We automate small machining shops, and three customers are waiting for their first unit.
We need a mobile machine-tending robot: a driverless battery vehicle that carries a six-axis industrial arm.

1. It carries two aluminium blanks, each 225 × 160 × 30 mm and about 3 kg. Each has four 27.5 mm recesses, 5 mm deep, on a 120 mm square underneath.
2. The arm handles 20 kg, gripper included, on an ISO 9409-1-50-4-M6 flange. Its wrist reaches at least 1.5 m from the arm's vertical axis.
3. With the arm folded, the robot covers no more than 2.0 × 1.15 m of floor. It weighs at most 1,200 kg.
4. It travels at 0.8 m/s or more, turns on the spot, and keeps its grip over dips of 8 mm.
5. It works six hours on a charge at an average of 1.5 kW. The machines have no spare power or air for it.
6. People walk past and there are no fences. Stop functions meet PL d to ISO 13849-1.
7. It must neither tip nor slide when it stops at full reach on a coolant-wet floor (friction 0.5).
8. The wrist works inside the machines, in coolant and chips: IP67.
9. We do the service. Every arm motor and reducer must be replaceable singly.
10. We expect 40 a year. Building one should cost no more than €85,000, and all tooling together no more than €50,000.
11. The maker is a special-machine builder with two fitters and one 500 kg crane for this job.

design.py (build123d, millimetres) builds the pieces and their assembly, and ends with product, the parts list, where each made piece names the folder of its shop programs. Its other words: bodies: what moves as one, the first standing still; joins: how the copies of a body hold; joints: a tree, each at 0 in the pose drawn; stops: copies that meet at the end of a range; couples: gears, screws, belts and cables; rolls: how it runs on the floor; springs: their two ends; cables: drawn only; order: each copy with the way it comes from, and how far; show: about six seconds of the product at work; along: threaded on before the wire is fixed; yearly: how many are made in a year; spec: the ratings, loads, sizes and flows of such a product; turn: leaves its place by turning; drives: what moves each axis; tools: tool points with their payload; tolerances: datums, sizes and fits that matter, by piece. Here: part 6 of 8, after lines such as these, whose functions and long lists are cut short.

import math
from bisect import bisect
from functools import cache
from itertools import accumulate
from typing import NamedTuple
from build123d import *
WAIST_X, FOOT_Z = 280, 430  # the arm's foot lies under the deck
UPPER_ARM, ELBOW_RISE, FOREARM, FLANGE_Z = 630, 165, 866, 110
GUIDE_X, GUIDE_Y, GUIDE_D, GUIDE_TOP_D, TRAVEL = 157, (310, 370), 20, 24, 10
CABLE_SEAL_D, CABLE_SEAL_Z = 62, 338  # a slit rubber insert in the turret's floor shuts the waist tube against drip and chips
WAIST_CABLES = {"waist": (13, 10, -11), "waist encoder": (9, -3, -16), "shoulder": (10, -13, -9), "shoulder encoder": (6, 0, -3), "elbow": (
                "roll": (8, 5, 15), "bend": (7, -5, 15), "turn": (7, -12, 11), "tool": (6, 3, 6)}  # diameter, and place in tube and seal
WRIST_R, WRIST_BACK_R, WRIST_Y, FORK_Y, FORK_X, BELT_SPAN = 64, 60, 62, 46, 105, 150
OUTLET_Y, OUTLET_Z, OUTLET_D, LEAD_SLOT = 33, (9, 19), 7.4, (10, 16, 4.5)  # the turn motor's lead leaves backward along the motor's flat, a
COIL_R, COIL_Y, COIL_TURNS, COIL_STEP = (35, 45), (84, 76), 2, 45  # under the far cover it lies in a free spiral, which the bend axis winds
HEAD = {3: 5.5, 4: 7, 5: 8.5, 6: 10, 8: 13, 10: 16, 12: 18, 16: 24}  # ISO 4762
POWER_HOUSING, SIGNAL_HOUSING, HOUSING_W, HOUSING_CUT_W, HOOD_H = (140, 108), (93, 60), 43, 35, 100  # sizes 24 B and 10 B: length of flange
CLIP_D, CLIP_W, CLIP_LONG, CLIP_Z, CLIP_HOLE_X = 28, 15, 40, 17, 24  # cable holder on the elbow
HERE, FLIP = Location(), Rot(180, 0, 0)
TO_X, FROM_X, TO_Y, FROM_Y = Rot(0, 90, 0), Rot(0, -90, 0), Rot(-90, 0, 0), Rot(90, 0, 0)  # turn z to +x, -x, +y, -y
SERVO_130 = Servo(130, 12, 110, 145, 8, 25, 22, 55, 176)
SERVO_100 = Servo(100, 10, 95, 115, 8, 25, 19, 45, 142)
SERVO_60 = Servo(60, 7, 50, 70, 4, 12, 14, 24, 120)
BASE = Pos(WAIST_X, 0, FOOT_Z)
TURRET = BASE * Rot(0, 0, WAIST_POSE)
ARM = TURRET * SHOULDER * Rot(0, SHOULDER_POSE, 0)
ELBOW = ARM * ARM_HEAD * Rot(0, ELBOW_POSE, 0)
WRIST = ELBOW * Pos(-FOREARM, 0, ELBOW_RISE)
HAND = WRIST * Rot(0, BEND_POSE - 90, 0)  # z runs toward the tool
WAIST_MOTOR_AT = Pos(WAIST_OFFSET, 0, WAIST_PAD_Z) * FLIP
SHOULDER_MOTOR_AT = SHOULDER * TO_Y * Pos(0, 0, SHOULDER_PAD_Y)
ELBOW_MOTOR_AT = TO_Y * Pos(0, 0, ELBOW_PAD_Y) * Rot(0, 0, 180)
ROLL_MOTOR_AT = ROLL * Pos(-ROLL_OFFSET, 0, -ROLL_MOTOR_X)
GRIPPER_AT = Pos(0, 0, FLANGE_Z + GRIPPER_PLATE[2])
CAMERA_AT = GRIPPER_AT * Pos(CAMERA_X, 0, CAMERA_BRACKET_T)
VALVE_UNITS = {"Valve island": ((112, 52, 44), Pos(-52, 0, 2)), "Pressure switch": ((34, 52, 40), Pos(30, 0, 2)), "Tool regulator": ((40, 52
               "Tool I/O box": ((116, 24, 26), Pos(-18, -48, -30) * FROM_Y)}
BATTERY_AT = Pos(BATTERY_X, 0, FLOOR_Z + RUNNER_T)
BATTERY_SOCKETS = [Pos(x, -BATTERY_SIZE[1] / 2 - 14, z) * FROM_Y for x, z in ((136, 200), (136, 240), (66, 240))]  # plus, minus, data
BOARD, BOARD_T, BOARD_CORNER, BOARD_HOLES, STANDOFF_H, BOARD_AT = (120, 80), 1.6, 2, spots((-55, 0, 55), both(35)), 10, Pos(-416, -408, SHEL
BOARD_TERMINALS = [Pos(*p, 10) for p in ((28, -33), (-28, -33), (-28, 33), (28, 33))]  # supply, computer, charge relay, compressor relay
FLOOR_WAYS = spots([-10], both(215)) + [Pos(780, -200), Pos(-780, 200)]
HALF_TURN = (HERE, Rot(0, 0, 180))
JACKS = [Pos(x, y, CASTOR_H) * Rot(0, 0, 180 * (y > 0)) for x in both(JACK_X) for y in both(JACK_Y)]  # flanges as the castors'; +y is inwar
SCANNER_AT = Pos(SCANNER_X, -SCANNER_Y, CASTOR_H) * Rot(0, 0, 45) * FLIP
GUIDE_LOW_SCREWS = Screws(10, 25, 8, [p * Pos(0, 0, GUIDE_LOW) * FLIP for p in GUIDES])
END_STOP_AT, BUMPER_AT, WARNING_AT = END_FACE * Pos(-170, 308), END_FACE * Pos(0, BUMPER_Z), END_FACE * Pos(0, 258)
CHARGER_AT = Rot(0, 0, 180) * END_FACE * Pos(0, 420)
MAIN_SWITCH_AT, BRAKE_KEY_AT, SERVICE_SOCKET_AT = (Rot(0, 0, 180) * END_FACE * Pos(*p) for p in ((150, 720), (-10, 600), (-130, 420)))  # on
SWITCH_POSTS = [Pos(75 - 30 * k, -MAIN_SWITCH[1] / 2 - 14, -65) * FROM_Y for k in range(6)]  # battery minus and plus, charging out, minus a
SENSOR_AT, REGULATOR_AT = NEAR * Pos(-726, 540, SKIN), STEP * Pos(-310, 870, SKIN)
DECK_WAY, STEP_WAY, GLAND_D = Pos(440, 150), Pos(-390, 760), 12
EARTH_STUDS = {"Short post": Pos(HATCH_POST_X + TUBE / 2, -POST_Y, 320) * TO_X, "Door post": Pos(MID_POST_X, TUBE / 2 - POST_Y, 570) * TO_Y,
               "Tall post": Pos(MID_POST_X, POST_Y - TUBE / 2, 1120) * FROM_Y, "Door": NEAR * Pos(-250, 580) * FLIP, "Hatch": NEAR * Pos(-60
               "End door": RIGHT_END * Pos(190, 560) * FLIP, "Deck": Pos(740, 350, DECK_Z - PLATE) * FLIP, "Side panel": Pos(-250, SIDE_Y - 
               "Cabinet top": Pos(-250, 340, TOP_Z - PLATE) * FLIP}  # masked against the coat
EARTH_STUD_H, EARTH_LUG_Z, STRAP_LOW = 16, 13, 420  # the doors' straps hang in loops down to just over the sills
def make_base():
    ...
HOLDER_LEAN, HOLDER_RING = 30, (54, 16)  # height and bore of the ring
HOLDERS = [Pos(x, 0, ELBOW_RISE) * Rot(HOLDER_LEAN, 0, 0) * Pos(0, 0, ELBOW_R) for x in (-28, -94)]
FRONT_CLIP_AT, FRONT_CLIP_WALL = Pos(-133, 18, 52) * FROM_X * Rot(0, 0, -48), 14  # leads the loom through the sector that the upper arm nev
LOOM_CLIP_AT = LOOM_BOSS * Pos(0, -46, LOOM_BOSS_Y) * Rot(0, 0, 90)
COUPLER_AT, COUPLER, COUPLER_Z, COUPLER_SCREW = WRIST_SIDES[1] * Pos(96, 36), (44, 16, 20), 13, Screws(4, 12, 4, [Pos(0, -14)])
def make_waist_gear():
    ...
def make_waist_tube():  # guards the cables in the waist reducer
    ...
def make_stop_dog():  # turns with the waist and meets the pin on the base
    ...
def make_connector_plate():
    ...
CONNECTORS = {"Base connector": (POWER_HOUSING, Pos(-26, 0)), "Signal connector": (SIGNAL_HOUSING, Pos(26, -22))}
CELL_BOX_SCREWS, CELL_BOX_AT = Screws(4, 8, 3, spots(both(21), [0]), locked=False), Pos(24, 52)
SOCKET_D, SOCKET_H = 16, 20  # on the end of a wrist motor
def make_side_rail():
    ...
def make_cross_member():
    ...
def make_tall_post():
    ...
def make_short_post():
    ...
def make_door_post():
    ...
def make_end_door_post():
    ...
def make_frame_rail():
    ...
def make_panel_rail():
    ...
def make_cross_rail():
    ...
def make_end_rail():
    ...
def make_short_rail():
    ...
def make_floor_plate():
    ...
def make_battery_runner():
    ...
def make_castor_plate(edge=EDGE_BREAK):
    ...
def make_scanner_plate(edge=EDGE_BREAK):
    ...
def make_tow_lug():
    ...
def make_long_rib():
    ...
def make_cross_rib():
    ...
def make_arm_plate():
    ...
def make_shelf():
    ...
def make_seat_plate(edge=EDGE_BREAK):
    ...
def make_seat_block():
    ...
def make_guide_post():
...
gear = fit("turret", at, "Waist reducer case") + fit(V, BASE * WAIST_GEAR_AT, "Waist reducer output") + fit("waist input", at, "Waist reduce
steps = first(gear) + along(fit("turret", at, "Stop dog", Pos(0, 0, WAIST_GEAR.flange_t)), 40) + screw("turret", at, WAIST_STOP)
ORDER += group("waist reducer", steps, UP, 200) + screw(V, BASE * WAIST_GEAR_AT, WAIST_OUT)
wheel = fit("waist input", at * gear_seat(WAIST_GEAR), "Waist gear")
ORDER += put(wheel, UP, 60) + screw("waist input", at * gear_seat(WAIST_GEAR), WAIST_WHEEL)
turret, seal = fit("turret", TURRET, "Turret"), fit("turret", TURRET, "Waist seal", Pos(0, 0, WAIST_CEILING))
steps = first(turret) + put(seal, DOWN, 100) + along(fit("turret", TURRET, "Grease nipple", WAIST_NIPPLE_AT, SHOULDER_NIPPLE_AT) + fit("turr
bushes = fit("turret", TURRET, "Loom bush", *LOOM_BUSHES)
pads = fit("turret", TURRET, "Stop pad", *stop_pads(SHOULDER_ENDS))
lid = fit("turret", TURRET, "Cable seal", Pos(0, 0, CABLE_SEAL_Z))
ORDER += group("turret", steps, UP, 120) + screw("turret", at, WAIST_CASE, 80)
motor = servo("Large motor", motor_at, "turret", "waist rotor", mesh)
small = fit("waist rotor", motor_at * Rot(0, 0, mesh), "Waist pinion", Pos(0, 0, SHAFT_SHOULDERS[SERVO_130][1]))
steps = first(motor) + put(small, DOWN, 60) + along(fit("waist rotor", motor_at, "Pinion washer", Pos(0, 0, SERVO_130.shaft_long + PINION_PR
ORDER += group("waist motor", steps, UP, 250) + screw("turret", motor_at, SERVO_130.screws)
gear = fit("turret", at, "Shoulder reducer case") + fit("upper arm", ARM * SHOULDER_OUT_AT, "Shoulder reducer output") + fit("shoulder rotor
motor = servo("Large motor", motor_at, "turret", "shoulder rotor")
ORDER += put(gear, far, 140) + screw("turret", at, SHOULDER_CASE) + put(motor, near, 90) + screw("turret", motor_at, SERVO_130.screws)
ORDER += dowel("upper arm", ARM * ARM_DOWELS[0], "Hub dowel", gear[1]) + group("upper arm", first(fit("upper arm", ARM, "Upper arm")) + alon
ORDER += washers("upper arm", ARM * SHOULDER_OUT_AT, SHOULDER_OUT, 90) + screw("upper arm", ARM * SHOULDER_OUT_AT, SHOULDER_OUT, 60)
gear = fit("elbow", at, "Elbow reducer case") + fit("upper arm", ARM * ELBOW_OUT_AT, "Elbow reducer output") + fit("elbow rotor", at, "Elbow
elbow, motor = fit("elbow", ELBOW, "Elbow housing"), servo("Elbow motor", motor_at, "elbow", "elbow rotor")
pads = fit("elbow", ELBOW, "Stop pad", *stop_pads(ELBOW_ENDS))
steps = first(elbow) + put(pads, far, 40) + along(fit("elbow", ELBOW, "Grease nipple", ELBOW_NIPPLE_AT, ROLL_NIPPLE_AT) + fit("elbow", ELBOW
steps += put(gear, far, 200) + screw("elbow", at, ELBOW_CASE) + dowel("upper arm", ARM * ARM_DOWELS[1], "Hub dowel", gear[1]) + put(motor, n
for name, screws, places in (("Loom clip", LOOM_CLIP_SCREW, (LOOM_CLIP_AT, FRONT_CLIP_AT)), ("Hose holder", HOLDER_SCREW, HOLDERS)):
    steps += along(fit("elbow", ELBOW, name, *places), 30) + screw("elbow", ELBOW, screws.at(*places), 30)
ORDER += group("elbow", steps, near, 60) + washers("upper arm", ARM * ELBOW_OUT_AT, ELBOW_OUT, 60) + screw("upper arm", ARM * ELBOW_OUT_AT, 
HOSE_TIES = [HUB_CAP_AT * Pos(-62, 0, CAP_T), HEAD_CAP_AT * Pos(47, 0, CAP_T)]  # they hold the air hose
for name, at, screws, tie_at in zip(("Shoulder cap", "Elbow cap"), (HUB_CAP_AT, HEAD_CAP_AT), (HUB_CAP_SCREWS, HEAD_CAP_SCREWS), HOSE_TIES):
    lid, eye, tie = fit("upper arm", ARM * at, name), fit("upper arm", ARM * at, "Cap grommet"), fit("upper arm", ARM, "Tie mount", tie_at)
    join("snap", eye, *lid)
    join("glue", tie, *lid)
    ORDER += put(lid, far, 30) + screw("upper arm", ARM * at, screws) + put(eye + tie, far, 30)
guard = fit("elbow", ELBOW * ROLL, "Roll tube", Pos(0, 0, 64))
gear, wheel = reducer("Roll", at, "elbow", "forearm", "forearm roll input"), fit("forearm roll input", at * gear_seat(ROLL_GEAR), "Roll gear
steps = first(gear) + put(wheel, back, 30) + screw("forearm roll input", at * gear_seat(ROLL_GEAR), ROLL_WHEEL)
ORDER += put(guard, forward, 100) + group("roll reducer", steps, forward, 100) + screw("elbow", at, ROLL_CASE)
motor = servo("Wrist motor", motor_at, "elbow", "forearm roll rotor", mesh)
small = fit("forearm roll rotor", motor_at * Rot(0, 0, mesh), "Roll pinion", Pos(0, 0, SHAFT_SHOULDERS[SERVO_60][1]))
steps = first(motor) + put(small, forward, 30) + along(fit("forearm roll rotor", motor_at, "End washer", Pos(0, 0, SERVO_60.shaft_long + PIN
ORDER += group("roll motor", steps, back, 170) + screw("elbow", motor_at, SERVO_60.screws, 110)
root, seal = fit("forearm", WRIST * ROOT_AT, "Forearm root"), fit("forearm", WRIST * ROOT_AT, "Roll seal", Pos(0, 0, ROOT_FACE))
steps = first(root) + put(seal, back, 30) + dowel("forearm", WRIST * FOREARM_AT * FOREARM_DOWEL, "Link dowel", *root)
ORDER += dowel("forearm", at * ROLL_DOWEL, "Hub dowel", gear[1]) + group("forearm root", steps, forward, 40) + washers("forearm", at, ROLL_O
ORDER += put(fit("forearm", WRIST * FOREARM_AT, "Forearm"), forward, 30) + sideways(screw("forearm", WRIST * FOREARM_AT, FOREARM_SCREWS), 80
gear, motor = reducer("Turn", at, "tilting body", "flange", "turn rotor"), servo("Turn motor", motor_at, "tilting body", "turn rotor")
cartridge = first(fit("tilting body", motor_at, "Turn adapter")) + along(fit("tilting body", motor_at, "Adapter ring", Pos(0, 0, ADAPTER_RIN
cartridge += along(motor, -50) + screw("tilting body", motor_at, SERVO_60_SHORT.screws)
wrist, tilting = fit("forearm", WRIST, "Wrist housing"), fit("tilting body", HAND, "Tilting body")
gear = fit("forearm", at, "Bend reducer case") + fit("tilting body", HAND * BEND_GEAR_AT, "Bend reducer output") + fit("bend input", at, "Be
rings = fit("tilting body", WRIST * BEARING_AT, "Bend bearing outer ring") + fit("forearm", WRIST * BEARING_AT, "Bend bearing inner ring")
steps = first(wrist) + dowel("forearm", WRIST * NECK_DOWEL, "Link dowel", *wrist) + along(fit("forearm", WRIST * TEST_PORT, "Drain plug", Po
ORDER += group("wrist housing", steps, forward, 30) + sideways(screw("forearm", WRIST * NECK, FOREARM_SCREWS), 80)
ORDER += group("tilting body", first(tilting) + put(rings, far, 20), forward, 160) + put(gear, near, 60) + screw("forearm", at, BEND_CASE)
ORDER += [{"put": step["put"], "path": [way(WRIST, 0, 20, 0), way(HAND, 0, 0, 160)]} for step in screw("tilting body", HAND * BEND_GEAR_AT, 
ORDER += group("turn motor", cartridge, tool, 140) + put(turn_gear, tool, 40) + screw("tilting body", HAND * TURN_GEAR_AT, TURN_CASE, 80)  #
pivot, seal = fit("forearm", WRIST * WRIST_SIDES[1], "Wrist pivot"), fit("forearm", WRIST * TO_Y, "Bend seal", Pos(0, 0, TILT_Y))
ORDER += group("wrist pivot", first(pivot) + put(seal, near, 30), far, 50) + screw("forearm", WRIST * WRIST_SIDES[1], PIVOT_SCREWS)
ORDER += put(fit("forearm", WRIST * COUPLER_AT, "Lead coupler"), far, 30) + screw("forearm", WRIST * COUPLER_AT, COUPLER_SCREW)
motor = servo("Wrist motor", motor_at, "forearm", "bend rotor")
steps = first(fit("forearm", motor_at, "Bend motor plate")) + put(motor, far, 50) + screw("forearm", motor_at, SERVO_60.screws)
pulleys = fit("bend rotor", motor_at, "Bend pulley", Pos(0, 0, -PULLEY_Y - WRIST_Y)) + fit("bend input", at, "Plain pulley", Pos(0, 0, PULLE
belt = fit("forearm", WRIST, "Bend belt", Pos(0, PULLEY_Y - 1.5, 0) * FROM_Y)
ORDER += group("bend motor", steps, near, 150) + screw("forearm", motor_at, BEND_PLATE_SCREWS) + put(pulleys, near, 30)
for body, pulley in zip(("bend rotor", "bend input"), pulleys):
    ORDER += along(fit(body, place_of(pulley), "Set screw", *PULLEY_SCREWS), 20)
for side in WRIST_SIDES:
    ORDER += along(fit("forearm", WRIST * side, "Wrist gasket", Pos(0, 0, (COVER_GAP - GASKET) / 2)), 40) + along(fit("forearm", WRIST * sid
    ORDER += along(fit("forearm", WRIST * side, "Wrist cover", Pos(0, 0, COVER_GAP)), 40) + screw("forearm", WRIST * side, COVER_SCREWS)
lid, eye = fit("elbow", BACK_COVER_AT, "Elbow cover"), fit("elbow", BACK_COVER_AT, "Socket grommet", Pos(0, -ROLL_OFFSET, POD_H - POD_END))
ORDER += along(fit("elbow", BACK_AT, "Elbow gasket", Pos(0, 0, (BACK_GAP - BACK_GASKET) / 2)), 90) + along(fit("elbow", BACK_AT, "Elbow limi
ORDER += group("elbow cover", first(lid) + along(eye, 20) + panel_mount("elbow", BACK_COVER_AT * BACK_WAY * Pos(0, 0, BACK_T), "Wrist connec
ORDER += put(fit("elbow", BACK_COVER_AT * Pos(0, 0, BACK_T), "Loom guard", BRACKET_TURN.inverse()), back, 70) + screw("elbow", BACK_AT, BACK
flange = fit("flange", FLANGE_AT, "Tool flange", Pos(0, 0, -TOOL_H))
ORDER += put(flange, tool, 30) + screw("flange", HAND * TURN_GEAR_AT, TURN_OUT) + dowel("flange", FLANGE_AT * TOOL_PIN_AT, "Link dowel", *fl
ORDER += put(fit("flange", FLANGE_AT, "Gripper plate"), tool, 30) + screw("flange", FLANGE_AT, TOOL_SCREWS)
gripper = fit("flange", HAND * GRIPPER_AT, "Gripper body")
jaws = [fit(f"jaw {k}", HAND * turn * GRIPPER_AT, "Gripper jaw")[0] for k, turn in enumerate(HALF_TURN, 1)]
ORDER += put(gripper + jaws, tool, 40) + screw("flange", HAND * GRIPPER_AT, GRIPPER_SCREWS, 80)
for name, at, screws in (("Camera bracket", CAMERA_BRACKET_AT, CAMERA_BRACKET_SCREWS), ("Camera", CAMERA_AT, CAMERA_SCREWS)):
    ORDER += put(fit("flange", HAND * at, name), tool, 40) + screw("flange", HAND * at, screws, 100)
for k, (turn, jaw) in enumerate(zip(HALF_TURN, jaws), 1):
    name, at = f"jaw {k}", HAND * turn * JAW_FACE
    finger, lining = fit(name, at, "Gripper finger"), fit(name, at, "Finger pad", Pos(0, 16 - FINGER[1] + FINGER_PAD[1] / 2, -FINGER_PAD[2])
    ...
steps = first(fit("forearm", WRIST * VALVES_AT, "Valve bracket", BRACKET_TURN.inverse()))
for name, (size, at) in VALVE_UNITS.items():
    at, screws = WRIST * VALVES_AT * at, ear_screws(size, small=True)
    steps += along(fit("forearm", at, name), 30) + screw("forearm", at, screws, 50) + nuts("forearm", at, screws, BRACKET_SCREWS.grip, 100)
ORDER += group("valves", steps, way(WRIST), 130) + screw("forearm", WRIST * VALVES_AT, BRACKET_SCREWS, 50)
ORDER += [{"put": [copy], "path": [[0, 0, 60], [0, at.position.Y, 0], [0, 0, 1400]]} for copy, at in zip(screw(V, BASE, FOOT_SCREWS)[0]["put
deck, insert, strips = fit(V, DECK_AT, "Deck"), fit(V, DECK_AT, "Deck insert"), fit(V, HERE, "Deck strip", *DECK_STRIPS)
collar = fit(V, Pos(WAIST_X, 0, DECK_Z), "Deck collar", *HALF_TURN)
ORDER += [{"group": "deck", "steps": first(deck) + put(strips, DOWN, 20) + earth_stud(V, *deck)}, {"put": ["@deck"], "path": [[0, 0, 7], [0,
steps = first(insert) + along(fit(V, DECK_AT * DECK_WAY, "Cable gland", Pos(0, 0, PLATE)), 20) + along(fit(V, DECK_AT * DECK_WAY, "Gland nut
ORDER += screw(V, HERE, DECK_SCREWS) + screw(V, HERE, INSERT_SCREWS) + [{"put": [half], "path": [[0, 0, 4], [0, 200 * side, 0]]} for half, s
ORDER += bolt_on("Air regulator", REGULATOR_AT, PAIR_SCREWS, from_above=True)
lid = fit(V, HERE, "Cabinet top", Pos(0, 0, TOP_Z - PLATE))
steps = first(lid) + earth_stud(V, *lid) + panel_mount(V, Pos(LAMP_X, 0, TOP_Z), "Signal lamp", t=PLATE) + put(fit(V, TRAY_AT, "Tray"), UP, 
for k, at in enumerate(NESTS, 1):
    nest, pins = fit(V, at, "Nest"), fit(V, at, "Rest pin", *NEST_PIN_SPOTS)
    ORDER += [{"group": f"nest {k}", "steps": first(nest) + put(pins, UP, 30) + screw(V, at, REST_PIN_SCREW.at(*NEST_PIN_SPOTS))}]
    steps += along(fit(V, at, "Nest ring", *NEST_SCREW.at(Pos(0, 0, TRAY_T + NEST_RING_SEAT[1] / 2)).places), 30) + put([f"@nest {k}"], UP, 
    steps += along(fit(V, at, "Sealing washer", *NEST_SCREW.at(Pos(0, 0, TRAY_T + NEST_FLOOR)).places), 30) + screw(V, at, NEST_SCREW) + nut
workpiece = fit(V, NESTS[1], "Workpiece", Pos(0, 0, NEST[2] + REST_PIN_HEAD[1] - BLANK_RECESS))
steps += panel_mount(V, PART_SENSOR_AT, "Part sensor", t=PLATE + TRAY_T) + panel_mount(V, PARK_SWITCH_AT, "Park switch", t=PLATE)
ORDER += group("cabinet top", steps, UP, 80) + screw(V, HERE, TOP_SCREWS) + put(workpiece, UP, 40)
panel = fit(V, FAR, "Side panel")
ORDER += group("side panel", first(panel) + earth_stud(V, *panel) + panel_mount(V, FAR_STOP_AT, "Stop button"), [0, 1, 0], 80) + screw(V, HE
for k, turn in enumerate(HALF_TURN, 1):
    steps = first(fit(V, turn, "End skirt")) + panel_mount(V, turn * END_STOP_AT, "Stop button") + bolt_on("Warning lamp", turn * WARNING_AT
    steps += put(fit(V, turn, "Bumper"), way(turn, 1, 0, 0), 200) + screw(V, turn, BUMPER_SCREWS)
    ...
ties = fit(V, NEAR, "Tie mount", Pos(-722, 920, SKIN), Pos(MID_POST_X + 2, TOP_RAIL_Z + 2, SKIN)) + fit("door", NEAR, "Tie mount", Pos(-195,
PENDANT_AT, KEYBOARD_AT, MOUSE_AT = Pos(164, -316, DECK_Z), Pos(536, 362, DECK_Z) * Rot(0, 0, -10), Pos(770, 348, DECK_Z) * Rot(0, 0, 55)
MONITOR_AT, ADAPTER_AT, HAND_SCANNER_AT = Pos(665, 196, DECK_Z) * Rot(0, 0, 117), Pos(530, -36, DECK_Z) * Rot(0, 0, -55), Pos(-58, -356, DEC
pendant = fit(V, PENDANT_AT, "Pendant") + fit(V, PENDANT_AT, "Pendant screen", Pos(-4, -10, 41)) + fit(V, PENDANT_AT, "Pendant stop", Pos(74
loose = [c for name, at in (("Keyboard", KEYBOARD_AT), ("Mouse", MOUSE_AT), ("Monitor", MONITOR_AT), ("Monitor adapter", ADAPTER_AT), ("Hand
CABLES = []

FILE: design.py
CORD, LOOM, AIR, LIVE, EARTH = "black rubber", "#8c8c90 plastic", "#3a62d8 plastic", "red rubber", "#7ab428 plastic"


def via(body, frame, *corners):
    """Corners of a cable's way, held by a body."""
    return [(body, (frame * Pos(*c)).position) for c in corners]


def run(*corners):
    return via(V, HERE, *corners)


def plug(at, out, body=V):
    """A cable's end on a face, and the corner straight out from it."""
    return via(body, at, (0, 0, 0), (0, 0, out))


def post(copy, number, out=45, body=V):
    return plug(place_of(copy) * post_tops(copy.rpartition("-")[0])[number - 1], out, body)


def lane(route, u, v, side=UP):
    """The same way, moved aside within a bundle; u starts toward side."""
    points, moved, side = [p for _, p in route], [], Vector(side)
    for k, (body, p) in enumerate(route):
        ahead = sum(((b - a).normalized() for a, b in zip(points[max(k - 1, 0):k + 1], points[max(k - 1, 0) + 1:k + 2])), Vector()).normalized()
        side = (side - ahead * side.dot(ahead)).normalized()
        moved.append((body, p + side * u + ahead.cross(side) * v))
    return moved


def cable(d, finish, start, route, end, sweep=4):
    """A cable from one plug to another; it rounds each corner over sweep diameters, or as far as there is room."""
    corners = start + route + end[::-1]
    points = [p for _, p in corners]
    legs = [b - a for a, b in zip(points, points[1:])]
    need = [0, *(math.tan(math.radians(a.get_angle(b)) / 2) + 0.05 for a, b in zip(legs, legs[1:])), 0]
    reach = [0, *(min(sweep * d * max(n, 1), *(legs[j].length * n / (need[j] + need[j + 1]) for j in (k, k + 1))) for k, n in enumerate(need[1:-1])), 0]
    through = []
    for k, leg in enumerate(legs):
        ahead = leg.normalized()
        ends = [(corners[k][0], points[k] + ahead * reach[k]), (corners[k + 1][0], points[k + 1] - ahead * reach[k + 1])]
        if (ends[1][1] - ends[0][1]).length < d:
            ends = [ends[0 if k == 0 else 1]]
        through += [[body, [round(v, 1) for v in p], [round(v, 3) for v in ahead]] for body, p in ends]
    CABLES.append({"d": d, "finish": finish, "through": through})


def wrap(d, route):
    """A spiral wrap round a bundle, from its first bend to its last."""
    cable(d, LOOM, [], route, [], 20)
    CABLES[-1]["through"] = CABLES[-1]["through"][1:-1]


def riser(y, z0, z1, x=-155):
    """Up the gap between shelf and step wall."""
    return run((x, y, z0), (x, y, z1))


def from_shelf(start, y, z):
    """From the corner above a plug on the shelf, along a line y to the gap beside the step wall, and down that to z."""
    x, _, top = start[-1][1]
    return start + run((x + 36, y, top)) + riser(y, top, z)


def near_duct(k):
    """Under the deck along the near side, and down through the floor at the low end; k counts the cables in it."""
    return run((-60, -404 + 10 * k, 612), (500, -404 + 10 * k, 612), (792 - 12 * k, -235, 540), (792 - 12 * k, -200, 440))


def far_duct(k):
    """From the shelf's open end down through the floor at the high end."""
    return run((-720 - 12 * k, -160, 804 - 12 * k), (-768 - 12 * k, 235, 560), (-768 - 12 * k, 200, 440))


def stud_top(piece, out, aside=0):
    return plug(EARTH_STUDS[piece] * Pos(aside, 0, EARTH_STUD_H), out)


def strap(post, leaf, aside=0):
    """A door's earth strap. It leaves a ring lug on each stud downward and hangs in a loop, which the hinge only swings and spreads."""
    lugs = [(EARTH_STUDS[piece] * Pos(0, 0, EARTH_LUG_Z)).position + Vector(x, 0, -3) for piece, x in ((post, aside), (leaf, 0))]
    start, end = (via(body, HERE, tuple(p), (p.X, p.Y, STRAP_LOW)) for body, p in zip((V, leaf.lower()), lugs))
    cable(4, EARTH, start, [], end, 20)


def behind(copy, deep=30, out=25, body=V):
    return plug(place_of(copy) * Pos(0, 0, -deep) * FLIP, out, body)


def terminal(number, out=25):
    return plug(BOARD_AT * BOARD_TERMINALS[number - 1] * Pos(0, 0, STANDOFF_H + BOARD_T), out)


def pole(number, z):
    """A terminal under the main switch, and the corner at a height below it."""
    at = MAIN_SWITCH_AT * SWITCH_POSTS[number - 1]
    return plug(at, at.position.Z - z)


POWER, CONVERTER, CONTROLLER, PC, SAFETY, JACKING = (f"{name}-1" for name in ("Power box", "Converter", "Arm controller", "Industrial PC", "Safety controller", "Jack controller"))
NEAR_DRIVER, FAR_DRIVER = "Wheel driver-1", "Wheel driver-2"

# 48 V and 230 V
for k, finish in enumerate((LIVE, CORD)):
    socket, aside = BATTERY_AT * BATTERY_SOCKETS[k], 14 * k - 7
    z, back = socket.position.Z, 340 + 30 * k
    cable(18, finish, plug(socket, 62), run((-785, -386, z)), pole(2 - k, z))
    cable(18, finish, pole(5 - k, back), run((-785, -386, back), (-120 - 20 * k, -386, back), (110, -386, z)), post(POWER, 1 + k, z - 414))
    charging = plug(CHARGER_AT * Pos(0, aside) * FLIP, 100) + run((-740, -370, 420 + aside)) if k else pole(3, 420 + aside) + run((-785, -370, 420 + aside))
    cable(11, finish, charging, run((-150, -370, 420 + aside), (250 + 20 * k, -370, 455 + 14 * k)), post(POWER, 3 + k, 41 + 14 * k))
    cable(16, finish, post(POWER, 14 - k, 165 + 22 * k), run((597 + 55 * k, -292, 579 + 22 * k)), post("Inverter-1", 1 + k, 55 + 22 * k))
    cable(6, finish, plug(SERVICE_SOCKET_AT * Pos(0, aside / 2, -30) * FLIP, 24), [], plug(CHARGER_AT * Pos(-12, aside) * FLIP, 54))
    lug = MAIN_SWITCH_AT * SWITCH_POSTS[4 - 2 * k] * Pos(0, -13, -7) * FROM_Y  # a second lug on the plus and the charging output
    cable(6, LIVE, plug(lug, 30 + 15 * k), run((lug.position.X + 30 + 15 * k, lug.position.Y, 520), (-680 + 15 * k, 52, 460), (-680 + 15 * k, 52, 375)), post("Wake diode-1", 1 + k, 50 - 22 * k))
cable(11, LIVE, plug(CHARGER_AT * Pos(0, -7) * FLIP, 65), run((-785, -60, 440)), pole(6, 520))
cable(8, CORD, post(POWER, 5, 35), run((290, -235, 449), (-51, -235, 420)), post(CONVERTER, 1, 60))
cable(10, CORD, post(POWER, 6, 60), run((310, -226, 474), (50, -226, 474)), post(NEAR_DRIVER, 5, 110))
cable(10, CORD, post(POWER, 7, 165), run((330, -226, 579), (10, -226, 579), (-30, 200, 579), (50, 345, 540)), post(FAR_DRIVER, 5, 70))
cable(8, CORD, post(POWER, 8, 85), run((350, -212, 499), (49, -205, 499), (49, -120, 430), (49, 60, 400)), post(JACKING, 7, 60))
cable(7, CORD, post(POWER, 12, 130), run((430, -235, 544), (535, -235, 544), (535, 290, 544), (720, 290, 520)), plug(place_of("Compressor-1") * Pos(55, 0, 108), 40))
cable(16, CORD, post("Inverter-1", 3, 75), run((707, 250, 599), (-155, 300, 599), (-155, 300, 1040)), post(CONTROLLER, 5, 80))
for k, (side, turn) in enumerate(zip((1, -1), HALF_TURN), 1):
    seat, y = f"{'left' if side > 0 else 'right'} seat", FLOOR_WAYS[1].position.Y * side
    loop = run((-10, y + 6 * side, 394), (-10, y + 6 * side, 215), (side * 150, y - 30 * side, 205))
    cable(10, CORD, post(f"Wheel driver-{3 - k}", 2, 60), loop, plug(place_of(f"Drive case-{k}") * DRIVE_PLUG * Pos(0, 0, 64), 95, seat))
for number, at in enumerate((JACKS[1], JACKS[0], JACKS[2], JACKS[3]), 1):  # tied under the cross members
    end, side = (math.copysign(1, v) for v in (at.position.X, at.position.Y))
    x, y = FLOOR_WAYS[1].position.X + 8 * end, side * (FLOOR_WAYS[1].position.Y - 8)
    start = post(JACKING, number, 90 - 12 * number)
    route = run((x, y, start[-1][1].Z), (x, y, 238), (150 * end, 150 * side, 238), (185 * end, 150 * side, 170), (440 * end, 150 * side, 170))
    cable(7, CORD, start, route, plug(at * JACK_PLUG, 70))

# earth
cable(6, EARTH, post("Earth bar-1", 1, 80), run((520, -190, 378), (520, 230, 400), (500, 230, 622), (-155, 360, 622), (-155, 360, 1060), (-536, 360, 1060)), post(CONTROLLER, 2, 100))
cable(6, EARTH, post("Earth bar-1", 2, 170), run((762, -190, 570)), post("Inverter-1", 4, 46))
cable(6, EARTH, post("Earth bar-1", 3, 50), run((620, -420, 345)), stud_top("Short post", 80))
strap("Door post", "Door", aside=-2)
strap("Door post", "Hatch", aside=2)
strap("End door post", "End door")
cable(4, EARTH, stud_top("End door post", 40), run((700, 330, 560)), stud_top("Deck", 50))
cable(4, EARTH, stud_top("Tall post", 30, aside=-2), run((-200, 350, 1080)), stud_top("Side panel", 50))
cable(4, EARTH, stud_top("Tall post", 50, aside=2), run((-200, 290, 1120)), stud_top("Cabinet top", 60))
cable(4, "zinc steel", plug(GUIDE_LOW_SCREWS.places[0] * Pos(0, 0, GUIDE_LOW_SCREWS.grip + 5) * FROM_X * Pos(0, 0, HEAD[10] / 2), 25), run((-225, GUIDE_Y[0], 3)), run((-290, GUIDE_Y[0], 3)), 20)  # antistatic strap

# 24 V, and the relays for charging and the compressor
cable(6, CORD, from_shelf(post(SAFETY, 4, 30), -200, 439), [], post(CONVERTER, 2, 100))
cable(6, CORD, from_shelf(post(PC, 8, 100), -135, 459), [], post(CONVERTER, 3, 120))
cable(5, CORD, terminal(1, 50) + run((-340, -441, 718), (-240, -378, 718)) + riser(-378, 718, 545), run((-110, -330, 500), (-20, -260, 450), (31, -110, 420)), post(CONVERTER, 4, 81))
cable(5, CORD, terminal(2, 90), [], post(PC, 15, 28))
for k in range(2):
    cable(5, CORD, from_shelf(terminal(3 + k, 130 - 20 * k), -352 - 12 * k, 590), run((-60, -345 - 12 * k, 550), (390 + 20 * k, -345 - 12 * k, 550)), post(POWER, 10 + k, 110))

# stop circuit
DOOR_LOOP = run((-215, -340, 1150)) + via("door", HERE, (-215, -340, 900))  # hangs beside the hinges
cable(5, CORD, post(SAFETY, 12, 400), DOOR_LOOP + via("door", HERE, (-265, -348, 895)), behind("Stop button-1", 45, 25, "door"))
cable(4, CORD, post(SAFETY, 10, 412), lane(DOOR_LOOP, -8, 8, (1, 0, 0)) + via("door", HERE, (-589, -325, 890)), behind("Start button-1", 30, 50, "door"))
cable(4, CORD, post(SAFETY, 11, 406), lane(DOOR_LOOP, -8, 0, (1, 0, 0)) + via("door", HERE, (-285, -335, 920)), behind("Key selector-1", 30, 35, "door"))
cable(5, CORD, post(SAFETY, 2, 330), run((-330, 380, 1080)), behind("Stop button-2", 45, 40))
cable(6, CORD, post(SAFETY, 3, 260), [], post(CONTROLLER, 4, 50))
cable(6, CORD, from_shelf(post(SAFETY, 13, 40), -330, 590), run((-60, -330, 565), (370, -330, 565)), post(POWER, 9, 115))
cable(6, CORD, from_shelf(post(SAFETY, 7, 40), -270, 560), run((-60, -270, 480)), post(NEAR_DRIVER, 3, 120))
cable(6, CORD, from_shelf(post(SAFETY, 6, 52), -222, 620), run((-105, -150, 600), (-105, 260, 600), (-3, 345, 480)), post(FAR_DRIVER, 3, 70))
cable(5, CORD, from_shelf(post(SAFETY, 5, 64), -210, 500), run((-70, -90, 480), (10, 60, 480)), post(JACKING, 6, 125))
cable(5, CORD, post(SAFETY, 14, 330), run((-250, 200, 1150)), behind("Park switch-1", 30, 45))
for driver, y, aside in ((NEAR_DRIVER, -80, 3), (FAR_DRIVER, 100, -3)):
    cable(4, CORD, plug(BRAKE_KEY_AT * Pos(aside, 0, -30) * FLIP, 25), run((-700, y, 612), (-130, y, 612), (-60, 1.8 * y, 540)), post(driver, 4, 120))


def scanner_socket(turn, x, z):
    return plug(turn * SCANNER_AT * Pos(x, -42, z) * FROM_Y, 36)


cable(8, CORD, from_shelf(post(SAFETY, 9, 75), -342, 622), near_duct(0) + run((792, -200, 150)), scanner_socket(HALF_TURN[0], 18, 32))
cable(8, CORD, post(SAFETY, 1, 30), run((-369, -175, 780)) + far_duct(2) + run((-792, 200, 150)), scanner_socket(HALF_TURN[1], 18, 32))

for k, turn in enumerate(HALF_TURN, 1):  # each scanner's safe inputs take the stop button and the bumper at its end
    cable(4, CORD, behind(f"Stop button-{k + 2}", 45, 18), via(V, turn, (787, -188, 290), (787, -188, 160)), scanner_socket(turn, 0, 16))
    cable(4, CORD, plug(turn * BUMPER_AT * FLIP, 30), via(V, turn, (810, -230, 200), (790, -250, 156)), scanner_socket(turn, 18, 16))

# computer: scanners, drives, battery, operator's panel, lamps and sensors
cable(6, CORD, from_shelf(post(PC, 5, 145), -172, 622), near_duct(1) + run((780, -200, 140)), scanner_socket(HALF_TURN[0], 0, 32))
cable(6, CORD, post(PC, 1, 65), far_duct(1) + run((-780, 200, 140)), scanner_socket(HALF_TURN[1], 0, 32))
cable(6, CORD, post(PC, 3, 300), [], post(CONTROLLER, 3, 70))
cable(6, CORD, post(PC, 14, 60), [], post(SAFETY, 8, 40))
cable(5, CORD, from_shelf(post(PC, 13, 120), -318, 600), run((-200, -345, 585), (-350, -365, 570)), plug(BATTERY_AT * BATTERY_SOCKETS[2], 40))
cable(5, CORD, from_shelf(post(PC, 7, 115), -148, 560), run((-90, -250, 500)), post(NEAR_DRIVER, 1, 100))
cable(5, CORD, post(NEAR_DRIVER, 6, 35), run((77, -245, 369), (-110, -245, 355), (-110, 300, 369)), post(FAR_DRIVER, 1, 35))
cable(5, CORD, post(FAR_DRIVER, 6, 100), run((60, 240, 434)), post(JACKING, 5, 105))
cable(8, CORD, post(PC, 12, 440), lane(DOOR_LOOP, -18, 0, (1, 0, 0)) + via("door", HERE, (-425, -340, 910)), plug(place_of("Touchscreen-1") * Pos(0, -40, -32) * FLIP, 50, "door"))
cable(4, CORD, plug(place_of("Touchscreen-1") * Pos(-100, -62, -32) * FLIP, 25, "door"), [], behind("Selector-1", 30, 27, "door"))
cable(4, CORD, post(PC, 10, 380), run((-785, -100, 1110)), behind("Signal lamp-1", 30, 60))
cable(4, CORD, post(PC, 11, 400), [], behind("Part sensor-1", 30, 60))
cable(4, CORD, post(PC, 9, 50), run((-726, -308, 780), (-726, -380, 540)), behind("Corner sensor-1", 0, 40))
cable(4, CORD, post(PC, 2, 80), far_duct(0) + run((-768, 200, 235), (-790, 40, 235)), plug(place_of("Warning lamp-2") * Pos(0, -8) * FLIP, 40))
cable(4, CORD, from_shelf(post(PC, 4, 160), -184, 610), near_duct(2) + run((768, -200, 235), (790, -40, 235)), plug(place_of("Warning lamp-1") * Pos(0, -8) * FLIP, 40))
cable(5, CORD, from_shelf(post(PC, 6, 130), -160, 625), run((0, 170, 625), (300, 215, 610), (440, 215, 610)) + via(V, DECK_WAY, (0, 0, 620), (0, 0, 690), (0, 0, 726), (40, -22, 726)) + run((512, 70, 686)), plug(ADAPTER_AT * Pos(-37, 0, 10) * FROM_X, 26))
cable(4, CORD, plug(ADAPTER_AT * Pos(37, 0, 8) * TO_X, 22), run((620, -25, 683), (650, 12, 683), (625, 60, 683), (565, 10, 688), (530, 45, 683), (575, 75, 683), (600, 125, 683), (640, 112, 700)),
      via(V, MONITOR_AT, (-60, 6, 130), (-60, 40, 130)), 20)

# pendant: its cable lies coiled on the deck and runs across the door; it is unclipped from the mount beside the lock before the door is opened
cable(8, CORD, post(CONTROLLER, 1, 60), run((-740, 100, 1019)), behind("Pendant socket-1", 30, 50))
cable(7, CORD, plug(PENDANT_SOCKET_AT * Pos(11, 0, 13) * TO_X, 40),
      run((-856, -345, 915), (-856, -467, 922), (-734, -468, 921), (-570, -468, 897), (-340, -468, 900), (-195, -468, 915), (-140, -480, 885), (-110, -440, 740), (-40, -430, 686), (40, -432, 684),
          (110, -395, 684), (112, -165, 684), (230, -160, 684), (228, -468, 684), (108, -468, 692), (104, -330, 692), (216, -320, 692), (216, -456, 693), (124, -456, 704)),
      via(V, PENDANT_AT, (-40, -84, 28), (-40, -96, 28)), 20)

# the arm's harness: from the base's connectors up the waist tube, then to each motor's plugs; the ties that bind each loom are left out
POWER_AT, SIGNAL_AT = (PORT_FACE * at for _, at in CONNECTORS.values())
cable(24, CORD, post(CONTROLLER, 6, 170), run((-155, 60, 1130), (-155, 0, 900), (-155, 0, POWER_AT.position.Z)), plug(POWER_AT * Pos(0, 0, HOOD_H), 60))
cable(12, CORD, post(CONTROLLER, 7, 80), run((-155, 120, 1040), (-155, 40, 850), (-155, 40, SIGNAL_AT.position.Z)), plug(SIGNAL_AT * Pos(0, 0, HOOD_H), 60))
cable(3, LIVE, plug(PORT_FACE * CELL_BOX_AT * FLIP, 34), [], plug(SIGNAL_AT * Pos(0, 24, -14) * FLIP, 20))


def motor_plug(frame, motor, encoder, out, body):
    return plug(frame * Pos(motor.flange / 2 + 42, 0, 18 - motor.long if encoder else 16 - 0.82 * motor.long) * TO_X, out, body)


def waist_way(insert, pin, name, side, u, z):
    """From a connector's contacts through the waist tube, and out of the turret on one side."""
    (_, x, y), start = WAIST_CABLES[name], plug(insert * Pos(0, pin, -14) * FLIP, 40)
    inside = start + via(V, BASE, (x, y, start[0][1].Z - FOOT_Z - x), (x, y, 165), (x, y, 250))
    return inside + via("turret", TURRET, (x, y, CABLE_SEAL_Z - 6), (x, y, 378 + z), (-62 + u, side * 26 + y / 2, 378 + z), (-62 + u, side * 118, 378 + z))


ROUND_TURRET = via("turret", TURRET, (20, -148, 356), (130, -140, 350), (225, -100, 372), (285, -50, 440))
for encoder, (name, insert, pin, u, z, aside) in enumerate((("waist", POWER_AT, -24, 7, -5, 0), ("waist encoder", SIGNAL_AT, -16, -5, -8, 11))):
    cable(WAIST_CABLES[name][0], LOOM, waist_way(insert, pin, name, -1, u, z), lane(ROUND_TURRET, aside, 0), motor_plug(TURRET * WAIST_MOTOR_AT, SERVO_130, encoder, 62, "turret"), 20)
cable(WAIST_CABLES["shoulder"][0], CORD, waist_way(POWER_AT, -42, "shoulder", -1, -5, 6), via("turret", TURRET, (-30, -170, 420)), motor_plug(TURRET * SHOULDER_MOTOR_AT, SERVO_130, 0, 50, "turret"), 20)
cable(WAIST_CABLES["shoulder encoder"][0], CORD, waist_way(SIGNAL_AT, -5, "shoulder encoder", -1, 6, 8), via("turret", TURRET, (-20, -190, 430)), motor_plug(TURRET * SHOULDER_MOTOR_AT, SERVO_130, 1, 45, "turret"), 20)
TO_THE_HUB = via("turret", TURRET, (-62, 215, 350), (-130, 275, 420)) + via("upper arm", ARM, (0, 270, 0), (0, 200, 0))
UP_THE_ARM = via("upper arm", ARM, (0, 165, 0), (0, 120, 0), (0, 124, 200), (0, 122, 470), (0, 129, 530), (0, 129, 566), (-6, 136, 592), (0, 137, UPPER_ARM + 4), (0, 165, UPPER_ARM + 4))
TO_THE_FRONT = via("elbow", ELBOW, (0, 235, 0), (-66, 215, 86), (-92, 140, 120), (-136, 78, 118))  # it twists on the axis, and passes in the sector that the upper arm never sweeps
ROUND_ELBOW = TO_THE_FRONT + via("elbow", ELBOW * FRONT_CLIP_AT, *[(0, y, CLIP_Z) for y in (14, -14)]) + via("elbow", ELBOW, (-180, -40, 0), (-155, -108, 0))
TO_THE_BACK = via("elbow", ELBOW * LOOM_CLIP_AT, *[(0, y, CLIP_Z) for y in (60, 10, -10, -70)]) + via("elbow", ELBOW, (115, -50, 95), (120, 10, 150))
HARNESS = {"elbow": (POWER_AT, -6, 0, -4.5), "elbow encoder": (SIGNAL_AT, 14, -8, -4), "roll": (POWER_AT, 10, 8, -4), "bend": (POWER_AT, 24, 7.5, 4),
           "turn": (POWER_AT, 38, 0, 4), "tool": (SIGNAL_AT, 5, -7, 4)}  # insert, place on it and in the bundle
trunk = {name: waist_way(insert, pin, name, 1, u, v) + lane(TO_THE_HUB[::-1], u, -v, way(ARM, 1, 0, 0))[::-1] + lane(UP_THE_ARM + ROUND_ELBOW + TO_THE_BACK, u, v, way(ARM, 1, 0, 0))
         for name, (insert, pin, u, v) in HARNESS.items()}
for name, encoder in (("elbow", 0), ("elbow encoder", 1)):
    cable(WAIST_CABLES[name][0], LOOM, trunk[name][:-len(TO_THE_BACK) - 1], [], motor_plug(ELBOW * ELBOW_MOTOR_AT, SERVO_100, encoder, 70, "elbow"), 20)
cable(WAIST_CABLES["roll"][0], LOOM, trunk["roll"][:-1], [], plug(ELBOW * ROLL_MOTOR_AT * Pos(0, 0, -SERVO_60.long - SOCKET_H) * FLIP, 56, "elbow"), 20)
wrap(CLIP_D - 1, UP_THE_ARM[-1:] + ROUND_ELBOW + TO_THE_BACK)
wrap(26, via("turret", TURRET, (-60, -88, 372), (-60, -118, 372)) + lane(ROUND_TURRET, 5, 0))
wrist_loom = {}  # two cables on one plug; the roll axis twists them over 316 mm
for name, y in (("bend", -4), ("turn", 4)):
    contacts = place_of("Wrist connector-1") * Pos(y, 0)
    cable(WAIST_CABLES[name][0], LOOM, trunk[name], [], plug(contacts * Pos(0, 0, WRIST_PLUG_OUT), 45, "elbow"), 20)
    wrist_loom[name] = plug(contacts * Pos(0, 0, -WRIST_PLUG_IN) * FLIP, 8, "elbow") + via("elbow", ELBOW, *[(x, y, ELBOW_RISE) for x in (-56, -66, -150)]) + via("forearm", WRIST, (400, y, 0), (260, y, 0))
cable(WAIST_CABLES["bend"][0], LOOM, wrist_loom["bend"], via("forearm", WRIST, (191, -4, 5)), via("forearm", WRIST, (BELT_SPAN + SOCKET_D / 2, 70, 0), (191, 70, 5)), 20)
couplings = [plug(WRIST * COUPLER_AT * Pos(0, 0, COUPLER_Z) * end * Pos(0, 0, COUPLER[0] / 2), 18, "forearm") for end in (TO_X, FROM_X)]
cable(WAIST_CABLES["turn"][0], LOOM, wrist_loom["turn"], via("forearm", WRIST, (191, 8, -12), (191, 75, -16)), couplings[0], 20)


def coil_corner(share):
    """A corner of the lead's spiral; share runs from 0 at its inner end to 1 at its outer, which lies under the axis."""
    angle = math.radians(270 - COIL_STEP / 2 - (1 - share) * (360 * COIL_TURNS - COIL_STEP))
    r, y = (a + (b - a) * share for a, b in (COIL_R, COIL_Y))
    r /= math.cos(math.radians(COIL_STEP / 2))
    return via("tilting body" if share < 0.5 else "forearm", WRIST, (r * math.cos(angle), y, r * math.sin(angle)))[0]


COIL_CORNERS = 360 * COIL_TURNS // COIL_STEP
THROUGH_PIVOT = via("tilting body", HAND, (0, OUTLET_Y, OUTLET_Z[0]), (0, OUTLET_Y, 0), (0, OUTLET_Y + 13, -13), (0, 69, -13), (19, COIL_Y[0], 9))
cable(WAIST_CABLES["turn"][0], LOOM, THROUGH_PIVOT, [coil_corner(k / (COIL_CORNERS - 1)) for k in range(COIL_CORNERS)], couplings[1], 20)  # the turn motor's own lead: it bends, and is not twisted
# tool: bus cable and air over the elbow to the valve group, then in a sleeve to gripper and camera. With this sleeve on, a job uses half a turn each way of roll and turn
VALVES = {name: f"{name}-1" for name in VALVE_UNITS}
EYES = [corner for at in HOLDERS for corner in via("elbow", ELBOW * at * HOLDER_BLADE, (12, 0, HOLDER_RING[0]), (-12, 0, HOLDER_RING[0]))]
BUS_BIGHT = via("forearm", WRIST, (590, -40, 100), (545, -100, 30), (530, -105, -75), (468, -120, -75))  # cable and hose each hang in a bight, which pays out as the forearm rolls
HOSE_BIGHT = via("forearm", WRIST, (625, -68, 35), (570, -62, -5), (535, -45, 112))
cable(WAIST_CABLES["tool"][0], CORD, trunk["tool"], via("elbow", ELBOW, (70, -20, 275)) + lane(EYES, 0, -4, way(ELBOW)) + via("elbow", ELBOW, (-200, -15, 280)) + BUS_BIGHT,
      post(VALVES["Tool I/O box"], 6, 30, "forearm"), 20)
cable(4, CORD, post(VALVES["Tool I/O box"], 5, 22, "forearm"), via("forearm", WRIST, (460, -95, 110), (463, -10, 115)), post(VALVES["Pressure switch"], 2, 20, "forearm"), 20)
cable(4, AIR, post(VALVES["Valve island"], 4, 45, "forearm"), [], post(VALVES["Pressure switch"], 1, 49, "forearm"), 20)
cable(4, CORD, post(VALVES["Tool I/O box"], 4, 22, "forearm"), via("forearm", WRIST, (425, -95, 112), (410, -10, 118)), post(VALVES["Valve island"], 5, 20, "forearm"), 20)
SLEEVE = via("forearm", WRIST, (300, -125, -90), (205, -110, -145)) + via("flange", WRIST, (105, -125, -180), (-40, -130, -185))
AT_GRIPPER = via("flange", HAND * GRIPPER_AT, (45, -10, 30), (95, -10, 20), (95, 120, 10), (185, 120, 80), (150, -50, 60))  # a bight under the wrist pays out for bend and turn
cable(16, CORD, post(VALVES["Tool I/O box"], 1, 50, "forearm"), SLEEVE, AT_GRIPPER, 20)
cable(4, CORD, plug(HAND * GRIPPER_AT * Pos(-45, 20, 30) * FROM_X, 6, "flange"), [], via("flange", HAND * CAMERA_AT, (22, 20, 30)))
for number, aside in ((1, 4), (2, -4)):
    cable(6, AIR, post(VALVES["Valve island"], number, 30, "forearm"), via("forearm", WRIST, (315 + 4 * aside, -60, 95), (305 + 5 * aside, -95, -20)) + lane(SLEEVE, aside, 0), lane(AT_GRIPPER, aside, 0), 20)
cable(6, AIR, post(VALVES["Tool regulator"], 1, 35, "forearm"), [], post(VALVES["Valve island"], 6, 25, "forearm"), 20)
cable(8, AIR, plug(place_of("Compressor-1") * Pos(-55, 0, 150), 45), [], plug(place_of("Air receiver-1") * Pos(60, 0, 130), 65))
cable(8, AIR, plug(place_of("Air receiver-1") * Pos(-60, 0, 130), 90), run((-128, 310, 450), (-128, -300, 450), (-140, -392, 600), (-172, -392, 660), (-172, -390, 760), (-98, -390, 760)), plug(REGULATOR_AT * Pos(-96, -16, 34) * FROM_Y, 30))
ON_DECK = run((-20, -150, 790), (45, -150, 700), (30, -290, 686), (-90, -285, 686), (-115, -190, 690), (-60, -120, 700), (70, -190, 694), (80, -105, 694), (-40, -20, 700), (-105, -130, 760), (-70, -150, 880))
UP_OUTSIDE = via("turret", TURRET, (-352, 10, 490), (-350, 150, 470)) + [corner for at in HOSE_TIES for corner in via("upper arm", ARM * at, (0, 45, 13), (0, 10, 7.5), (0, -10, 7.5), (0, -45, 13))]
OVER_ELBOW = via("upper arm", ARM, (47, 228, UPPER_ARM + 62)) + via("elbow", ELBOW, (-50, 222, 100), (-88, 145, 146), (-70, 68, 235), (25, 15, 280)) + lane(EYES, 0, 4, way(ELBOW)) + via("elbow", ELBOW, (-190, -10, 265))
cable(6, "#24408e plastic", plug(REGULATOR_AT * Pos(105, 0, 32) * TO_X, 30), ON_DECK + UP_OUTSIDE + OVER_ELBOW + HOSE_BIGHT, post(VALVES["Tool regulator"], 2, 30, "forearm"), 20)

if __name__ == "__main__":
    assembly = Compound(children=[
        *[at * make_floor_plate() for at in AT["Floor plate"]],  # Floor plate
        *[at * make_side_rail() for at in AT["Side rail"]],  # Side rail
        *[at * make_cross_member() for at in AT["Cross member"]],  # Cross member
        *[at * make_scanner_plate() for at in AT["Scanner plate"]],  # Scanner plate
        *[at * make_castor_plate() for at in AT["Castor plate"]],  # Castor plate
        *[at * make_tow_lug() for at in AT["Tow lug"]],  # Tow lug
        *[at * make_long_rib() for at in AT["Long rib"]],  # Long rib
        *[at * make_cross_rib() for at in AT["Cross rib"]],  # Cross rib
        *[at * make_arm_plate() for at in AT["Arm plate"]],  # Arm plate
        *[at * make_tall_post() for at in AT["Tall post"]],  # Tall post
        *[at * make_door_post() for at in AT["Door post"]],  # Door post
        *[at * make_short_post() for at in AT["Short post"]],  # Short post
        *[at * make_end_door_post() for at in AT["End door post"]],  # End door post
        *[at * make_frame_rail() for at in AT["Frame rail"]],  # Frame rail
        *[at * make_panel_rail() for at in AT["Panel rail"]],  # Panel rail
        *[at * make_short_rail() for at in AT["Short rail"]],  # Short rail
        *[at * make_cross_rail() for at in AT["Cross rail"]],  # Cross rail
        *[at * make_end_rail() for at in AT["End rail"]],  # End rail
        *[at * make_cabinet_skin() for at in AT["Cabinet skin"]],  # Cabinet skin
        *[at * make_near_corner_skin() for at in AT["Near corner skin"]],  # Near corner skin
        *[at * make_far_corner_skin() for at in AT["Far corner skin"]],  # Far corner skin
        *[at * make_hinge_strip() for at in AT["Hinge strip"]],  # Hinge strip
        *[at * make_step_wall() for at in AT["Step wall"]],  # Step wall
        *[at * make_earth_stud() for at in AT["Earth stud"]],  # Earth stud
        *[at * make_charging_contacts() for at in AT["Charging contacts"]],  # Charging contacts
        *[at * make_screw("ISO7380", 5, 16) for at in AT["Button screw M5x16"]],  # Button screw M5x16
        *[at * make_nut_m5() for at in AT["Nut M5"]],  # Nut M5
        *[at * make_corner_sensor() for at in AT["Corner sensor"]],  # Corner sensor
        *[at * make_door_seal() for at in AT["Door seal"]],  # Door seal
        *[at * make_upper_door_gasket() for at in AT["Upper door gasket"]],  # Upper door gasket
        *[at * make_lower_door_gasket() for at in AT["Lower door gasket"]],  # Lower door gasket
        *[at * make_hatch_gasket() for at in AT["Hatch gasket"]],  # Hatch gasket
        *[at * make_end_door_gasket() for at in AT["End door gasket"]],  # End door gasket
        *[at * make_door() for at in AT["Door"]],  # Door
        *[at * make_screen_pan() for at in AT["Screen pan"]],  # Screen pan
        *[at * make_touchscreen() for at in AT["Touchscreen"]],  # Touchscreen
        *[at * make_touchscreen_glass() for at in AT["Touchscreen glass"]],  # Touchscreen glass
        *[at * make_screw("ISO4762", 4, 8) for at in AT["Cap screw M4x8"]],  # Cap screw M4x8
        *[at * make_selector() for at in AT["Selector"]],  # Selector
        *[at * make_panel_nut() for at in AT["Panel nut"]],  # Panel nut
        *[at * make_key_selector() for at in AT["Key selector"]],  # Key selector
        *[at * make_start_button() for at in AT["Start button"]],  # Start button
        *[at * make_stop_button() for at in AT["Stop button"]],  # Stop button
        *[at * make_lock_housing() for at in AT["Lock housing"]],  # Lock housing
        *[at * make_lock_plug() for at in AT["Lock plug"]],  # Lock plug
        *[at * make_hinge_fixed_leaf() for at in AT["Hinge fixed leaf"]],  # Hinge fixed leaf
        *[at * make_hinge_moving_leaf() for at in AT["Hinge moving leaf"]],  # Hinge moving leaf
        *[at * make_screw("ISO7380", 5, 12) for at in AT["Button screw M5x12, thread lock"]],  # Button screw M5x12, thread lock
        *[at * make_lock_tongue() for at in AT["Lock tongue"]],  # Lock tongue
        *[at * make_tongue_washer() for at in AT["Tongue washer"]],  # Tongue washer
        *[at * make_screw("ISO4762", 5, 8) for at in AT["Cap screw M5x8, thread lock"]],  # Cap screw M5x8, thread lock
        *[at * make_hatch() for at in AT["Hatch"]],  # Hatch
        *[at * make_end_door() for at in AT["End door"]],  # End door
        *[at * make_guide_post() for at in AT["Guide post"]],  # Guide post
        *[at * make_seat_spring() for at in AT["Seat spring"]],  # Seat spring
        *[at * make_large_washer() for at in AT["Large washer"]],  # Large washer
        *[at * make_screw("ISO4762", 10, 25) for at in AT["Cap screw M10x25, thread lock"]],  # Cap screw M10x25, thread lock
        *[at * make_seat_block() for at in AT["Seat block"]],  # Seat block
        *[at * make_guide_bush() for at in AT["Guide bush"]],  # Guide bush
        *[at * make_retaining_bar() for at in AT["Retaining bar"]],  # Retaining bar
        *[at * make_drive_case() for at in AT["Drive case"]],  # Drive case
        *[at * make_drive_rotor() for at in AT["Drive rotor"]],  # Drive rotor
        *[at * make_drive_output() for at in AT["Drive output"]],  # Drive output
        *[at * make_seat_plate() for at in AT["Seat plate"]],  # Seat plate
        *[at * make_screw("ISO4762", 8, 25) for at in AT["Cap screw M8x25, thread lock"]],  # Cap screw M8x25, thread lock
        *[at * make_wheel_hub() for at in AT["Wheel hub"]],  # Wheel hub
        *[at * make_wheel_tyre() for at in AT["Wheel tyre"]],  # Wheel tyre
        *[at * make_screw("ISO4762", 8, 30) for at in AT["Cap screw M8x30, thread lock"]],  # Cap screw M8x30, thread lock
        *[at * make_castor_top() for at in AT["Castor top"]],  # Castor top
        *[at * make_castor_fork() for at in AT["Castor fork"]],  # Castor fork
        *[at * make_castor_wheel() for at in AT["Castor wheel"]],  # Castor wheel
        *[at * make_jack_case() for at in AT["Jack case"]],  # Jack case
        *[at * make_jack_ram() for at in AT["Jack ram"]],  # Jack ram
        *[at * make_jack_pad() for at in AT["Jack pad"]],  # Jack pad
        *[at * make_screw("ISO4762", 10, 16) for at in AT["Cap screw M10x16, thread lock"]],  # Cap screw M10x16, thread lock
        *[at * make_scanner() for at in AT["Scanner"]],  # Scanner
        *[at * make_scanner_window() for at in AT["Scanner window"]],  # Scanner window
        *[at * make_screw("ISO4762", 5, 12) for at in AT["Cap screw M5x12, thread lock"]],  # Cap screw M5x12, thread lock
        *[at * make_inverter() for at in AT["Inverter"]],  # Inverter
        *[at * make_compressor() for at in AT["Compressor"]],  # Compressor
        *[at * make_air_receiver() for at in AT["Air receiver"]],  # Air receiver
        *[at * make_power_box() for at in AT["Power box"]],  # Power box
        *[at * make_converter() for at in AT["Converter"]],  # Converter
        *[at * make_jack_controller() for at in AT["Jack controller"]],  # Jack controller
        *[at * make_earth_bar() for at in AT["Earth bar"]],  # Earth bar
        *[at * make_wake_diode() for at in AT["Wake diode"]],  # Wake diode
        *[at * make_wheel_driver() for at in AT["Wheel driver"]],  # Wheel driver
        *[at * make_battery_runner() for at in AT["Battery runner"]],  # Battery runner
        *[at * make_battery_sleeve() for at in AT["Battery sleeve"]],  # Battery sleeve
        *[at * make_screw("ISO4762", 4, 14) for at in AT["Cap screw M4x14, thread lock"]],  # Cap screw M4x14, thread lock
        *[at * make_screw("ISO4762", 8, 20) for at in AT["Cap screw M8x20, thread lock"]],  # Cap screw M8x20, thread lock
        *[at * make_battery() for at in AT["Battery"]],  # Battery
        *[at * make_screw("ISO4762", 6, 10) for at in AT["Cap screw M6x10, thread lock"]],  # Cap screw M6x10, thread lock
        *[at * make_shelf() for at in AT["Shelf"]],  # Shelf
        *[at * make_standoff() for at in AT["Standoff"]],  # Standoff
        *[at * make_relay_board() for at in AT["Relay board"]],  # Relay board
        *[at * make_screw("ISO4762", 3, 6) for at in AT["Cap screw M3x6, thread lock"]],  # Cap screw M3x6, thread lock
        *[at * make_arm_controller() for at in AT["Arm controller"]],  # Arm controller
        *[at * make_industrial_pc() for at in AT["Industrial PC"]],  # Industrial PC
        *[at * make_safety_controller() for at in AT["Safety controller"]],  # Safety controller
        *[at * make_wall_grommet() for at in AT["Wall grommet"]],  # Wall grommet
        *[at * make_floor_grommet() for at in AT["Floor grommet"]],  # Floor grommet
        *[at * make_pendant_socket() for at in AT["Pendant socket"]],  # Pendant socket
        *[at * make_brake_release() for at in AT["Brake release"]],  # Brake release
        *[at * make_service_socket() for at in AT["Service socket"]],  # Service socket
        *[at * make_main_switch() for at in AT["Main switch"]],  # Main switch
        *[at * make_main_switch_handle() for at in AT["Main switch handle"]],  # Main switch handle
        *[at * make_foot_dowel() for at in AT["Foot dowel"]],  # Foot dowel
        *[at * make_foot_diamond_pin() for at in AT["Foot diamond pin"]],  # Foot diamond pin
        *[at * make_base() for at in AT["Base"]],  # Base
        *[at * make_connector_plate() for at in AT["Connector plate"]],  # Connector plate
        *[at * make_encoder_cells() for at in AT["Encoder cells"]],  # Encoder cells
        *[at * make_base_connector() for at in AT["Base connector"]],  # Base connector
        *[at * make_screw("ISO4762", 4, 8) for at in AT["Cap screw M4x8, thread lock"]],  # Cap screw M4x8, thread lock
        *[at * make_signal_connector() for at in AT["Signal connector"]],  # Signal connector
        *[at * make_stop_pin() for at in AT["Stop pin"]],  # Stop pin
        *[at * make_stop_buffer() for at in AT["Stop buffer"]],  # Stop buffer
        *[at * make_waist_tube() for at in AT["Waist tube"]],  # Waist tube
        *[at * make_tube_ring() for at in AT["Tube ring"]],  # Tube ring
        *[at * make_waist_reducer_case() for at in AT["Waist reducer case"]],  # Waist reducer case
        *[at * make_waist_reducer_output() for at in AT["Waist reducer output"]],  # Waist reducer output
        *[at * make_waist_reducer_input() for at in AT["Waist reducer input"]],  # Waist reducer input
        *[at * make_stop_dog() for at in AT["Stop dog"]],  # Stop dog
        *[at * make_screw("ISO4762", 12, 40) for at in AT["Cap screw M12x40, thread lock"]],  # Cap screw M12x40, thread lock
        *[at * make_screw("ISO4762", 12, 90) for at in AT["Cap screw M12x90, thread lock"]],  # Cap screw M12x90, thread lock
        *[at * make_waist_gear() for at in AT["Waist gear"]],  # Waist gear
        *[at * make_screw("ISO4762", 5, 25) for at in AT["Cap screw M5x25, thread lock"]],  # Cap screw M5x25, thread lock
